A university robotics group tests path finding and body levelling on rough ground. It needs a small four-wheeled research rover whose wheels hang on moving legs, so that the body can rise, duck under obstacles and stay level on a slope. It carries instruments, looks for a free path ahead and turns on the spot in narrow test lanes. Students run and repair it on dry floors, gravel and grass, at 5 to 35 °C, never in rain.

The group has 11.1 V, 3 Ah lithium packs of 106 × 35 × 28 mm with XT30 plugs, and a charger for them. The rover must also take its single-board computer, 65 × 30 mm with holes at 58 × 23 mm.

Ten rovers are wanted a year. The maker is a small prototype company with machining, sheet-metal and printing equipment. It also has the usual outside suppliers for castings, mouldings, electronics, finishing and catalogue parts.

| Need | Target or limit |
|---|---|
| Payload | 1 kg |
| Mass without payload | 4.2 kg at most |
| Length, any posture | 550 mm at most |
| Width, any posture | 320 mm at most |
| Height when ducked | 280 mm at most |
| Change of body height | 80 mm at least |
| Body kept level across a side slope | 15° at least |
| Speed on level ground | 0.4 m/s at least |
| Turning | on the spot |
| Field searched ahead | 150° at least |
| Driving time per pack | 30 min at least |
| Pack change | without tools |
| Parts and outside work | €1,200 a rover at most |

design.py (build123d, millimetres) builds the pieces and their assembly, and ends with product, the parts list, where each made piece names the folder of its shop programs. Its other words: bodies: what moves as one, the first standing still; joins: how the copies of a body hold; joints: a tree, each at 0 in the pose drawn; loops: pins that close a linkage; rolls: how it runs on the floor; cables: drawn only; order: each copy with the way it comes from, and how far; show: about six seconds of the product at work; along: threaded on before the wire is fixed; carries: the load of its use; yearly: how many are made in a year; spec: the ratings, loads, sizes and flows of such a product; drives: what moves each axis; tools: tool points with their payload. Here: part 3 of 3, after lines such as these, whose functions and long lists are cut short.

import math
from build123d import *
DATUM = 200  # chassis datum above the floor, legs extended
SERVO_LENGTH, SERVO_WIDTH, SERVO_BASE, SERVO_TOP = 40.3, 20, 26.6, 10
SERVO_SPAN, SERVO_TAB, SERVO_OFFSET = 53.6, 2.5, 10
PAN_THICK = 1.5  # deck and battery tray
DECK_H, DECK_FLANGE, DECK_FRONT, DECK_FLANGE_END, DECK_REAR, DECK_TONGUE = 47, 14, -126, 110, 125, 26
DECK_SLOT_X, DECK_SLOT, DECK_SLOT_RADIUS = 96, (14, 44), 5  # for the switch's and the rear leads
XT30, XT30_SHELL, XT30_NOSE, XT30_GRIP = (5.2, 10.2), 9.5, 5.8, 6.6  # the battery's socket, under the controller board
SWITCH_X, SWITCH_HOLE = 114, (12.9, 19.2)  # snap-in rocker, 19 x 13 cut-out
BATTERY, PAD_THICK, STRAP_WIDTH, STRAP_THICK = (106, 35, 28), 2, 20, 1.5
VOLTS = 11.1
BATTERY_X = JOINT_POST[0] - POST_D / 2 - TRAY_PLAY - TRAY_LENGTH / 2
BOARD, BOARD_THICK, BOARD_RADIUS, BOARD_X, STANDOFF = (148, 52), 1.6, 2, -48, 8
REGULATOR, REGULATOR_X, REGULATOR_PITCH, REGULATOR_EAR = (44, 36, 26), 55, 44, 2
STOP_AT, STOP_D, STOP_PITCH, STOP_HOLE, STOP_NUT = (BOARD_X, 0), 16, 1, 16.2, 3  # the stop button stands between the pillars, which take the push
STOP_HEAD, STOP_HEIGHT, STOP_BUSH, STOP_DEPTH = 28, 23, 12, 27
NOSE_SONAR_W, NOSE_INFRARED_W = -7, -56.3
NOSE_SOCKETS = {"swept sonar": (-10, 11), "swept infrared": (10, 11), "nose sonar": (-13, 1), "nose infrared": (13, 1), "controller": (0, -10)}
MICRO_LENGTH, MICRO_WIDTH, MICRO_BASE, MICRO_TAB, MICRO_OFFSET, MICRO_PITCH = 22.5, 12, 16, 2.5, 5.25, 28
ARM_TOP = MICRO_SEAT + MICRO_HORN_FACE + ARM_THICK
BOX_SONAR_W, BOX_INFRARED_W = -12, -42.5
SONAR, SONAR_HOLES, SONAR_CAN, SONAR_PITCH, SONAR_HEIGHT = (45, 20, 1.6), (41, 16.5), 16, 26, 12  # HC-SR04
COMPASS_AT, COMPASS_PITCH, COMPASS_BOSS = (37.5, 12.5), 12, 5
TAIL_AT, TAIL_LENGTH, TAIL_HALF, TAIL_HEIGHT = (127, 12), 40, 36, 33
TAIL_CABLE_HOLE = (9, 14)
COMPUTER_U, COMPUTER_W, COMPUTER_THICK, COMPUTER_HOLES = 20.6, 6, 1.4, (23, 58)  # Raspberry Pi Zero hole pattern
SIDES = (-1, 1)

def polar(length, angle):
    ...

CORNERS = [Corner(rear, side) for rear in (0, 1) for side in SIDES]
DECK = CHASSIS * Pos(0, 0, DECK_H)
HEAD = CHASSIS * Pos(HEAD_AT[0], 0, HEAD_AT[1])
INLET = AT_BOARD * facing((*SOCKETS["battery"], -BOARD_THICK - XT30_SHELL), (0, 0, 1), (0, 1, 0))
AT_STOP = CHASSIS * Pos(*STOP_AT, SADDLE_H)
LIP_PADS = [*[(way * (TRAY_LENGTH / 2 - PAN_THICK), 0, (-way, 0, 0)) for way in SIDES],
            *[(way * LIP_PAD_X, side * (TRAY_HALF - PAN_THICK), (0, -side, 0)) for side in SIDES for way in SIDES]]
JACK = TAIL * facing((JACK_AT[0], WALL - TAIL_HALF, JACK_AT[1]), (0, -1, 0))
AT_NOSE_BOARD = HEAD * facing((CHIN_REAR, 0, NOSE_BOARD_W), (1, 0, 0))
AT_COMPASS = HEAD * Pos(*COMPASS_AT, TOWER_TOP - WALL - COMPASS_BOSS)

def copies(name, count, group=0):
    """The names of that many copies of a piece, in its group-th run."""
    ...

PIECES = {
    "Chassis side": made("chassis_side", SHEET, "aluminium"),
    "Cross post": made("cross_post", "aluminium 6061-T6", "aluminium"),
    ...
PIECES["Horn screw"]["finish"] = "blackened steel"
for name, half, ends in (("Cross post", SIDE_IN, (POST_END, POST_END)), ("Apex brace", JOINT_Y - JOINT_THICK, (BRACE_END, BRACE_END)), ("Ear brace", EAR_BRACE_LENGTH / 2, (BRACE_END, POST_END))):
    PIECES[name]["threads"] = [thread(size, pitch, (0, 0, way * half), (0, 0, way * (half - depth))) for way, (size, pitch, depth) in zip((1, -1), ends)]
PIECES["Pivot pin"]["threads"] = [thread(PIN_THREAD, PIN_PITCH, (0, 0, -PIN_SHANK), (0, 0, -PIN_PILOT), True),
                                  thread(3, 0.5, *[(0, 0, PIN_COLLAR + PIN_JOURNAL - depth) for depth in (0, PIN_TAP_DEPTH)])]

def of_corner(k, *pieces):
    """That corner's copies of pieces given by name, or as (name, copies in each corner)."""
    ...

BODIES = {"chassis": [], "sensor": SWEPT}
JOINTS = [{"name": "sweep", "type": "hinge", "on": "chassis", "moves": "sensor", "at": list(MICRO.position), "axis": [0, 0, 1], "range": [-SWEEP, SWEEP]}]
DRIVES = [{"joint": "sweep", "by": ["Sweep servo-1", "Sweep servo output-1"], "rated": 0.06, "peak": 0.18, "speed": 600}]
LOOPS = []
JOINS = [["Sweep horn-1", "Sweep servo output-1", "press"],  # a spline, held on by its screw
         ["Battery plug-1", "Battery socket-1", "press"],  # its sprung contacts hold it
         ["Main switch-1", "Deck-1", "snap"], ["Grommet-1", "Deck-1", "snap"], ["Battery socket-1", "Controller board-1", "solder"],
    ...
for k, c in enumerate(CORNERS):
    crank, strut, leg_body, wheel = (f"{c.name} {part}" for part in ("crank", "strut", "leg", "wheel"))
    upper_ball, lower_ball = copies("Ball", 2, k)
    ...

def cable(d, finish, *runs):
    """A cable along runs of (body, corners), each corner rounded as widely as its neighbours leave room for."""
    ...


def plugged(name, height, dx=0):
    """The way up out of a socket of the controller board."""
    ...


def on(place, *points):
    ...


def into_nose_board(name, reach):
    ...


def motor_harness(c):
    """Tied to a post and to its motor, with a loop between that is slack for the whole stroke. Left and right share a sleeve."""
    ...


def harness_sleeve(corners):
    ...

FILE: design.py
def servo_lead(c):
    s = c.side
    start = on(c.at_servo, (SERVO_OFFSET - SERVO_LENGTH / 2 - 3.5, 0, 3.5 - SERVO_BASE))[0]
    y, z = start[1:]
    if c.rear:
        way = [(137, y, z), (137, y, 204), (110, y, 222), (110, 19.7 * s, 222), (DECK_SLOT_X, 19.7 * s, 230), (DECK_SLOT_X, 19.7 * s, 291)]
    else:
        way = [(-127, y, z), (-122, y, 245), (-121, 25 * s, 243.5), (-132, 25 * s, 243.5), (-132, 25 * s, 279)]
    return cable(1.5, "#8a3c14 plastic", ("chassis", [start, *way, *reversed(plugged(f"{c.name} servo", way[-1][2]))]))


HARNESS_LOOPS = [[(-133, 155), (-168, 112), (-181, 62)], [(123, 123), (182, 124), (212, 99)]]  # front, rear: (x, z)
POLES = [("black rubber", -2.5), ("red rubber", 2.5)]
BATTERY_END = BATTERY_X - BATTERY[0] / 2  # its leads turn back along its left side, and are long enough to let it down before it is unplugged
REGULATOR_END = REGULATOR_X - REGULATOR[0] / 2
OVER_ARM = ARM_TOP + 3
PI_HEADER = (TAIL_AT[0] + TAIL_CABLE_HOLE[0], DATUM + TAIL_AT[1] + COMPUTER_W + 4)

# Supply rails
#   11.1 V, 15 A: the battery's own insulated lead plugs into the controller board, next to the 15 A blade fuse; then the main switch, which cuts every drive. Wires of 1.5 mm2.
#     Behind the switch a 20 A relay on the controller board feeds the motor bridges and the servo regulator. Its coil is fed through the stop button's break contact.
#     The microcontroller senses the relay's output, and after a stop it keeps bridges and servo switches off until it gets a new start command.
#     The rover has no charging inlet. An INA3221 channel measures this rail: at 10.5 V the buzzer and the red lamp warn; at 9.9 V, well above the battery's own cut-out,
#     the rover stops, crouches, shuts the computer down over its serial port, and switches the servos off.
#   6 V, 10 A: servo regulator, fed from and returned to the controller board by four wires of 1 mm2.
#   5 V, 2 A: converter on the controller board, for the microcontroller, buzzer, rangers and computer.
#   3.3 V, 0.2 A: linear regulator on the controller board, for the microcontroller, the servo pulse chip, both monitors, the encoders, the inertial sensor and the compass.
# Drives and sensors
#   4 gearmotors: a DRV8871 bridge each (3.6 A, with dead time, short-circuit and heat cut-out), limited to 1.14 A and pulsed at 20 kHz;
#     a six-wire harness carries motor and encoder. Braking is electrical, and ends when the stop button's relay opens.
#   4 leg servos, 2.1 A stalled, and the sweep servo, 0.7 A: sleeved three-wire leads; a PCA9685 gives their 50 Hz pulses. Each has its own shunt with an INA3221 channel,
#     its own transistor switch in the 6 V, and a resettable fuse that trips below its stall (1.1 A holding and 1.95 A tripping; 0.3 and 0.6 A for the sweep).
#     A leg servo is switched off after 2 s over 1 A, the sweep servo after 0.5 s over 0.4 A. A reset by the microcontroller's watchdog opens all five switches.
#   2 sonars and 2 infrared rangers: a lead each to the nose board, and two four-wire cables from there to the controller board.
#   Compass: four-wire lead. Computer: a twin lead for supply and one for its serial port. Radio: two wires from the computer's 3.3 V and ground pins, and a flat five-wire lead from its SPI pins.
CABLES = [
    *[motor_harness(c) for c in CORNERS],
    *[harness_sleeve(corners) for corners in HARNESS_LOOPS],
    cable(8, "#0f8078 rubber", ("chassis", [(126.5, 0, 173), (126.3, 0, 169), (126, 0, 163)])),  # the short sleeve under the tail
    *[servo_lead(c) for c in CORNERS],
    cable(1.5, "#a01c18 plastic", ("chassis", [*on(AT_STOP, (0, 0, -STOP_DEPTH)), (STOP_AT[0], 0, 267), (-70, 0, 267), (-70, 0, 296), *reversed(plugged("stop", 296))])),  # slack, to lift the saddle
    *[cable(2.8, colour, ("chassis", [(BATTERY_END, -4, 238 + 0.7 * dy), *[(BATTERY_END - 11, y, 238 + 0.7 * dy) for y in (-4, -25)], (-40, -25, 227.5 + 0.7 * dy),
                                      *on(INLET, (-3, dy, -XT30_GRIP - 11.4 + 0.7 * dy), (-0.4, dy, -XT30_GRIP))])) for colour, dy in POLES],
    *[cable(2.8, colour, ("chassis", [*on(DECK, (SWITCH_X, 3.5 * s, PAN_THICK - 17.1)), (SWITCH_X, 3.5 * s, 216), (DECK_SLOT_X, 3.5 * s, 216), (DECK_SLOT_X, 3.5 * s, 303), (48, 3.5 * s, 288),
                                      (-10 - 3 * s, 3.5 * s, 289), *reversed(plugged("switch", 289, -2.5 * s))])) for s, colour in zip(SIDES, ("#2c4478 rubber", "red rubber"))],
    *[cable(2.3, colour, ("chassis", [(REGULATOR_END, 12 - 3 * k, 266), (26, 13.5 - 3 * k, 266), (24, 14.5 - 2 * k, 279 - 2 * k), *reversed(plugged("regulator", 279 - 2 * k, 3.96 * k))]))
      for k, colour in ((-1.5, "red rubber"), (-0.5, "black rubber"), (0.5, "black rubber"), (1.5, "#7a1c18 rubber"))],
    *[cable(2.5, colour, ("chassis", [*plugged("head", 284, dx), (-96 + dx / 2, -17, 304), (-109 + dx / 2, -12, 344), (-113 + dx / 2, 12, 344), (-113 + dx / 2, 15, 278 - dx / 2),
                                      (-126, 15, 272 - dx / 2), (-133, dx / 2, 270 - dx / 2), *on(AT_NOSE_BOARD, *[(dx / 2, NOSE_SOCKETS["controller"][1], z) for z in (32, BOARD_THICK)])]))
      for colour, dx in (("#a8902a plastic", -4), ("#3a2c14 plastic", 4))],
    *[cable(1, colour, ("chassis", [*on(HEAD, (MICRO_OFFSET + MICRO_LENGTH / 2, 1.1 * k, 5), (33 + k, 1.1 * k, 5), (33 + k, 14 + k, -12)), *reversed(plugged("sweep servo", 289 + k, 2.54 * k))]))
      for k, colour in ((-1, "#4a2a14 plastic"), (0, "#a01c18 plastic"), (1, "#c8601e plastic"))],
    cable(1.5, "#8a3c14 plastic", ("chassis", [*on(AT_COMPASS, (-1, -5.75, -8)), *on(HEAD, (36.5, COMPASS_AT[1] - 5.75, 2), (36.5, 0, -14), (78, 0, -14)), *reversed(plugged("compass", 287))])),
    cable(1.6, "#b06a3a plastic", ("sensor", on(HEAD, (-52.8, -3.6, BOX_SONAR_W + SONAR[1] / 2 - 0.5), (-50.5, -3.6, 4), (-50.5, -3.6, OVER_ARM), (-24, -3.6, OVER_ARM))),
          ("chassis", [*on(HEAD, (18, -3, OVER_ARM), (32, -3, OVER_ARM), (32, -10, -30)), *into_nose_board("swept sonar", 15)])),
    cable(1.6, "#3a2c14 plastic", ("sensor", on(HEAD, (-55.5, 4, BOX_INFRARED_W + 11.5), (-55.5, 4, -28), (-50.5, 3.6, -22), (-50.5, 3.6, OVER_ARM), (-24, 3.6, OVER_ARM))),
          ("chassis", [*on(HEAD, (18, 3, OVER_ARM), (32, 3, OVER_ARM), (29, 3, 12), (29, 4, -14), (30, 10, -30)), *into_nose_board("swept infrared", 13)])),
    cable(1.6, "#7a1c18 plastic", ("chassis", [*on(HEAD, (-6.5, 0, NOSE_SONAR_W - SONAR[1] / 2 + 1.5), (-2, 0, -17), (0, 0, -30), (29, -15, -30)), *into_nose_board("nose sonar", 12)])),
    cable(1.6, "#7a1c18 plastic", ("chassis", [*on(HEAD, (3, 3, NOSE_INFRARED_W + 11.5), (3, 3, -34), (28, 15, -34)), *into_nose_board("nose infrared", 11)])),
    cable(1.5, "#b5541e plastic", ("chassis", [*plugged("tail", 303, -2), (100, -6, 303), (150, 6, 295), (172, 12, 277), (155, 16, 262), (PI_HEADER[0], 16, 262), (PI_HEADER[0], 16, PI_HEADER[1])])),
    cable(1.5, "#8c3a22 plastic", ("chassis", [*plugged("tail", 301, 2), (95, 0, 298), (128, 4, 315), (151, 8, 299), (136, 10, 280), (119, 12, 269), (PI_HEADER[0], 12, 256), (PI_HEADER[0], 12, PI_HEADER[1])])),
    *[cable(d, colour, ("chassis", [*on(JACK, (-18, w, -12), (-18, w, -17 - w)), (PI_HEADER[0], w - 17, PI_HEADER[1] + 4), (PI_HEADER[0], w - 17, PI_HEADER[1])]))
      for d, colour, w in ((1.5, "black plastic", 7), (1, "black plastic", 4.5), (1, "#7a1c18 plastic", 2))],
]


# ---------------------------------------------------------------- order of assembly
UP, DOWN, AHEAD, BEHIND = (0, 0, 1), (0, 0, -1), (-1, 0, 0), (1, 0, 0)


def put(names, way=None, travel=20):
    step = {"put": [names] if isinstance(names, str) else names}
    return {**step, "from": [round(v, 4) for v in way], "travel": travel} if way else step


def from_sides(name, count, way=1, travel=15):
    """Copies on the left and then on the right, from outboard (way -1: from inboard)."""
    return [put(copies(name, count, k), (0, side * way, 0), travel) for k, side in enumerate(SIDES)]


def group(name, *steps):
    return {"group": name, "steps": list(steps)}


def corner_order(k, c):
    outside, inside = (0, c.side, 0), (0, -c.side, 0)
    rod = polar(1, c.strut)
    lower, upper = (rod.X, 0, rod.Y), (-rod.X, 0, -rod.Y)
    part = lambda *pieces: of_corner(k, *pieces)
    ends = list(zip(copies("Ball end", 2, k), copies("Ball", 2, k)))
    return [
        put(part("Leg servo", "Leg servo output"), DOWN, 30), put(part(("Nut plate", 2)), DOWN), put(part(("Servo screw", 4)), outside),
        group(f"{c.name} crank", put(part("Servo horn")), put(part("Horn extension"), outside), put(part("Extension screw"), outside),
              put(part("Crank screw"), inside, 30), put(part("Ball spacer"), outside)),
        put(f"@{c.name} crank", outside), put(part("Horn screw"), outside),
        group(f"{c.name} strut", put(list(ends[0])), put(part("Strut rod"), lower), put(part("Strut nut"), lower, 30), put(part("Strut barrel"), lower, 30), put(list(ends[1]), lower)),
        group(f"{c.name} leg", put(part("Leg")), put(part("Pivot bush"), inside), put(part("Motor plate"), inside), put(part(("Plate screw", 2)), outside),
              put(part(("Plate nut", 2)), inside), put(part("Gearmotor", "Gearmotor shaft"), inside, 30), put(part(("Motor screw", 6)), outside),
              put(f"@{c.name} strut", inside), put(part("Strut screw"), outside, 25), put(part("Leg nut"), inside),
              {"put": part("Motor tie"), "in_place": "tied"}, put(part("Hex hub"), outside), put(part(("Hub set screw", 2)), DOWN, 8)),
        put(f"@{c.name} leg", outside, 30), put(part("Crank nut"), outside), put(part("Pivot washer"), outside), put(part("Pivot screw"), outside),
        group(f"{c.name} wheel", put(part("Rim")), put(part("Tyre foam"), outside, 30), {"put": part("Tyre"), "in_place": "opened"}),  # both are stretched over the lip
        put(f"@{c.name} wheel", outside, 30), put(part("Wheel washer"), outside), put(part("Wheel screw"), outside)]


def side_order(k):
    """The link joint and both servo brackets of one side."""
    side = SIDES[k]
    outside, inside, name = (0, side, 0), (0, -side, 0), ("left", "right")[k] + " link joint"
    return [group(name, put(copies("Link joint", 1, k)), put(copies("Ear brace", 1, k), AHEAD), put(copies("Ear brace screw", 1, k), inside)),
            put(f"@{name}", outside), put(copies("Joint screw", 4, k), outside, 15), put(copies("Joint post screw", 1, k), outside, 15),
            put(copies("Servo bracket", 1, k) + copies("Servo bracket", 1, k + 2), outside), put(copies("Bracket screw", 8, k), outside, 35)]


ORDER = [
    put("Chassis side-1"), put(copies("Side nut", 6), (0, 1, 0)),
    group("deck", put("Deck-1"), *from_sides("Deck nut", 3, -1, 6), put(copies("Board standoff", 6), DOWN), put(copies("Regulator nut", 2), DOWN), put("Battery pad-2", DOWN),
          group("board", put("Controller board-1"), put("Battery socket-1", DOWN)), put("@board", UP), put(copies("Board screw", 4), UP), put(copies("Saddle pillar", 2), UP),
          put("Servo regulator-1", UP), put(copies("Regulator screw", 2), UP, 35), put("Main switch-1", UP, 25), put("Grommet-1", UP)),
    put("@deck", (0, 1, 0)), put(copies("Deck screw", 3), (0, -1, 0)), put(copies("Cross post", 12), (0, 1, 0)), put(copies("Post screw", 3), (0, -1, 0)), *side_order(0),
    group("right side", put("Chassis side-2"), put(copies("Side nut", 6, 1), (0, -1, 0))),
    put("@right side", (0, 1, 0)), put(copies("Deck screw", 3, 1), (0, 1, 0)), put(copies("Post screw", 3, 1), (0, 1, 0)), *side_order(1),
    {"put": copies("Post tie", 4), "in_place": "tied"},
    put("Apex brace-1", DOWN), *[put(copies("Pivot pin", 1, k), (0, c.side, 0)) for k, c in enumerate(CORNERS)],
    group("tower lid", put("Tower lid-1"), put("Compass-1", DOWN), put(copies("Compass screw", 2), DOWN)),
    group("nose", put("Nose housing-1"), put("Infrared ranger-1", BEHIND, 35), put(copies("Infrared screw", 2), BEHIND), put("Sonar-1", BEHIND, 35)),
    group("sensor box", put("Sensor box-1"), put(["Sonar-2", "Infrared ranger-2"], BEHIND, 25), put(copies("Sonar screw", 4) + copies("Infrared screw", 2, 1), BEHIND),
          put("Sensor box lid-1", BEHIND), put(copies("Box screw", 4), BEHIND), put("Sweep arm-1", BEHIND), put(copies("Box arm screw", 2), BEHIND),
          put("Sweep horn-1", DOWN), put("Sweep arm screw-1", UP)),
    group("head", put("Head frame-1"), put(copies("Insert", 2), (0, -1, 0)), put(copies("Insert", 2, 2), (0, 1, 0)),
          put("@nose", AHEAD, 35), *from_sides("Nose screw", 3), put("Nose board-1", BEHIND), put(copies("Nose board screw", 2), BEHIND),
          put(["Sweep servo-1", "Sweep servo output-1"], UP, 45), put(copies("Sweep servo screw", 2), UP, 25)),
    put("@head", AHEAD, 60), put(copies("End screw", 2), (0, -1, 0)), put(copies("End screw", 2, 2), (0, 1, 0)), put("@sensor box", UP, 30), put("Sweep horn screw-1", UP),
    put("@tower lid", UP, 25), *from_sides("Tower screw", 1),
    group("tail", put("Tail case-1"), put(copies("Insert", 2, 1), (0, -1, 0)), put(copies("Insert", 2, 3), (0, 1, 0)), put("Computer-1", UP, 35), put(copies("Computer screw", 4), UP, 35),
          {"put": ["Radio-1"], "path": [[0, 11, 0], [0, 0, 30]]}, put("Jack nut-1", (0, -1, 0)), put("Tail lid-1", UP), put(copies("Tail lid screw", 2), UP)),
    put("@tail", BEHIND, 25), put(copies("End screw", 2, 1), (0, -1, 0)), put(copies("End screw", 2, 3), (0, 1, 0)), put("Antenna-1", (0, -1, 0)),
    *[step for k, c in enumerate(CORNERS) for step in corner_order(k, c)],
    group("saddle", put("Saddle-1"), put("Stop button-1", UP, 35), put("Stop nut-1", DOWN, 35)), put("@saddle", UP, 70), put(copies("Saddle screw", 2), UP), put("Clear cover-1", UP, 50), *from_sides("Cover screw", 2),
    group("battery", put("Battery tray-1"), put("Battery pad-1", UP), *[put(f"Lip pad-{k + 1}", inward) for k, (*_, inward) in enumerate(LIP_PADS)], put("Battery-1", UP)),
    put("Battery plug-1", DOWN, 50), {"put": ["@battery"], "path": [[0, 0, -40], [-45, 0, 0], [0, 0, -40]]}, {"put": ["Battery strap-1"], "in_place": "threaded"},
]


def stance(*angles):
    """Joint values for these servo angles: front left, front right, rear left, rear right."""
    return {f"{c.name} servo": round(angle - c.servo_angle, 1) for c, angle in zip(CORNERS, angles)}


product = {
    "name": "Wheel-legged research rover",
    "yearly": 10,
    "pieces": PIECES,
    "bodies": BODIES,
    "joins": JOINS,
    "joints": JOINTS,
    "loops": LOOPS,
    "drives": DRIVES,
    "rolls": {"along": [-1, 0, 0], "wheels": [[f"{c.name} axle", f"Tyre-{k + 1}"] for k, c in enumerate(CORNERS)]},
    "tools": [{"on": "Deck-1", "at": [0, 0, DATUM + DECK_H], "payload_kg": 1}],
    "cables": CABLES,
    "order": ORDER,
    # The mass centre lies ahead of the wheels' diagonals, so a rear wheel can be lifted and a front wheel cannot. The wheels roll whenever the height changes.
    # Downhill the controller keeps the servos to 150 degrees, which widens the stance.
    "show": [
        {"move": {"roll": 150, "sweep": 80}, "seconds": 1},
        {"move": {"roll": 290, "sweep": -80, **stance(60, 60, 60, 60)}, "seconds": 1.3},
        {"move": {"roll": 450, "sweep": 0}, "seconds": 0.8},
        {"move": {"roll": 600, **stance(175, 175, 175, 175)}, "seconds": 1.3},
        {"move": {"roll": 680, **stance(175, 175, 90, 175)}, "seconds": 0.7},
        {"move": {"roll": 740, **stance(175, 175, 175, 175)}, "seconds": 0.6},
        {"move": {"roll": 820, **stance(175, 175, 175, 90)}, "seconds": 0.7},
        {"move": {"roll": 880, **stance(175, 175, 175, 175)}, "seconds": 0.6},
    ],
    "carries": [{"on": ["Deck-1"], "newtons": 10}],
    "spec": {"size": [446, 282, 344], "volts": VOLTS,
             "grams": 3800,
             "loads": [{"on": "Tyre-1", "newtons": 11, "way": [0, 1, 0]}, {"on": "Tyre-3", "newtons": 8, "way": [0, 1, 0]}]},  # a skid turn with the payload
}
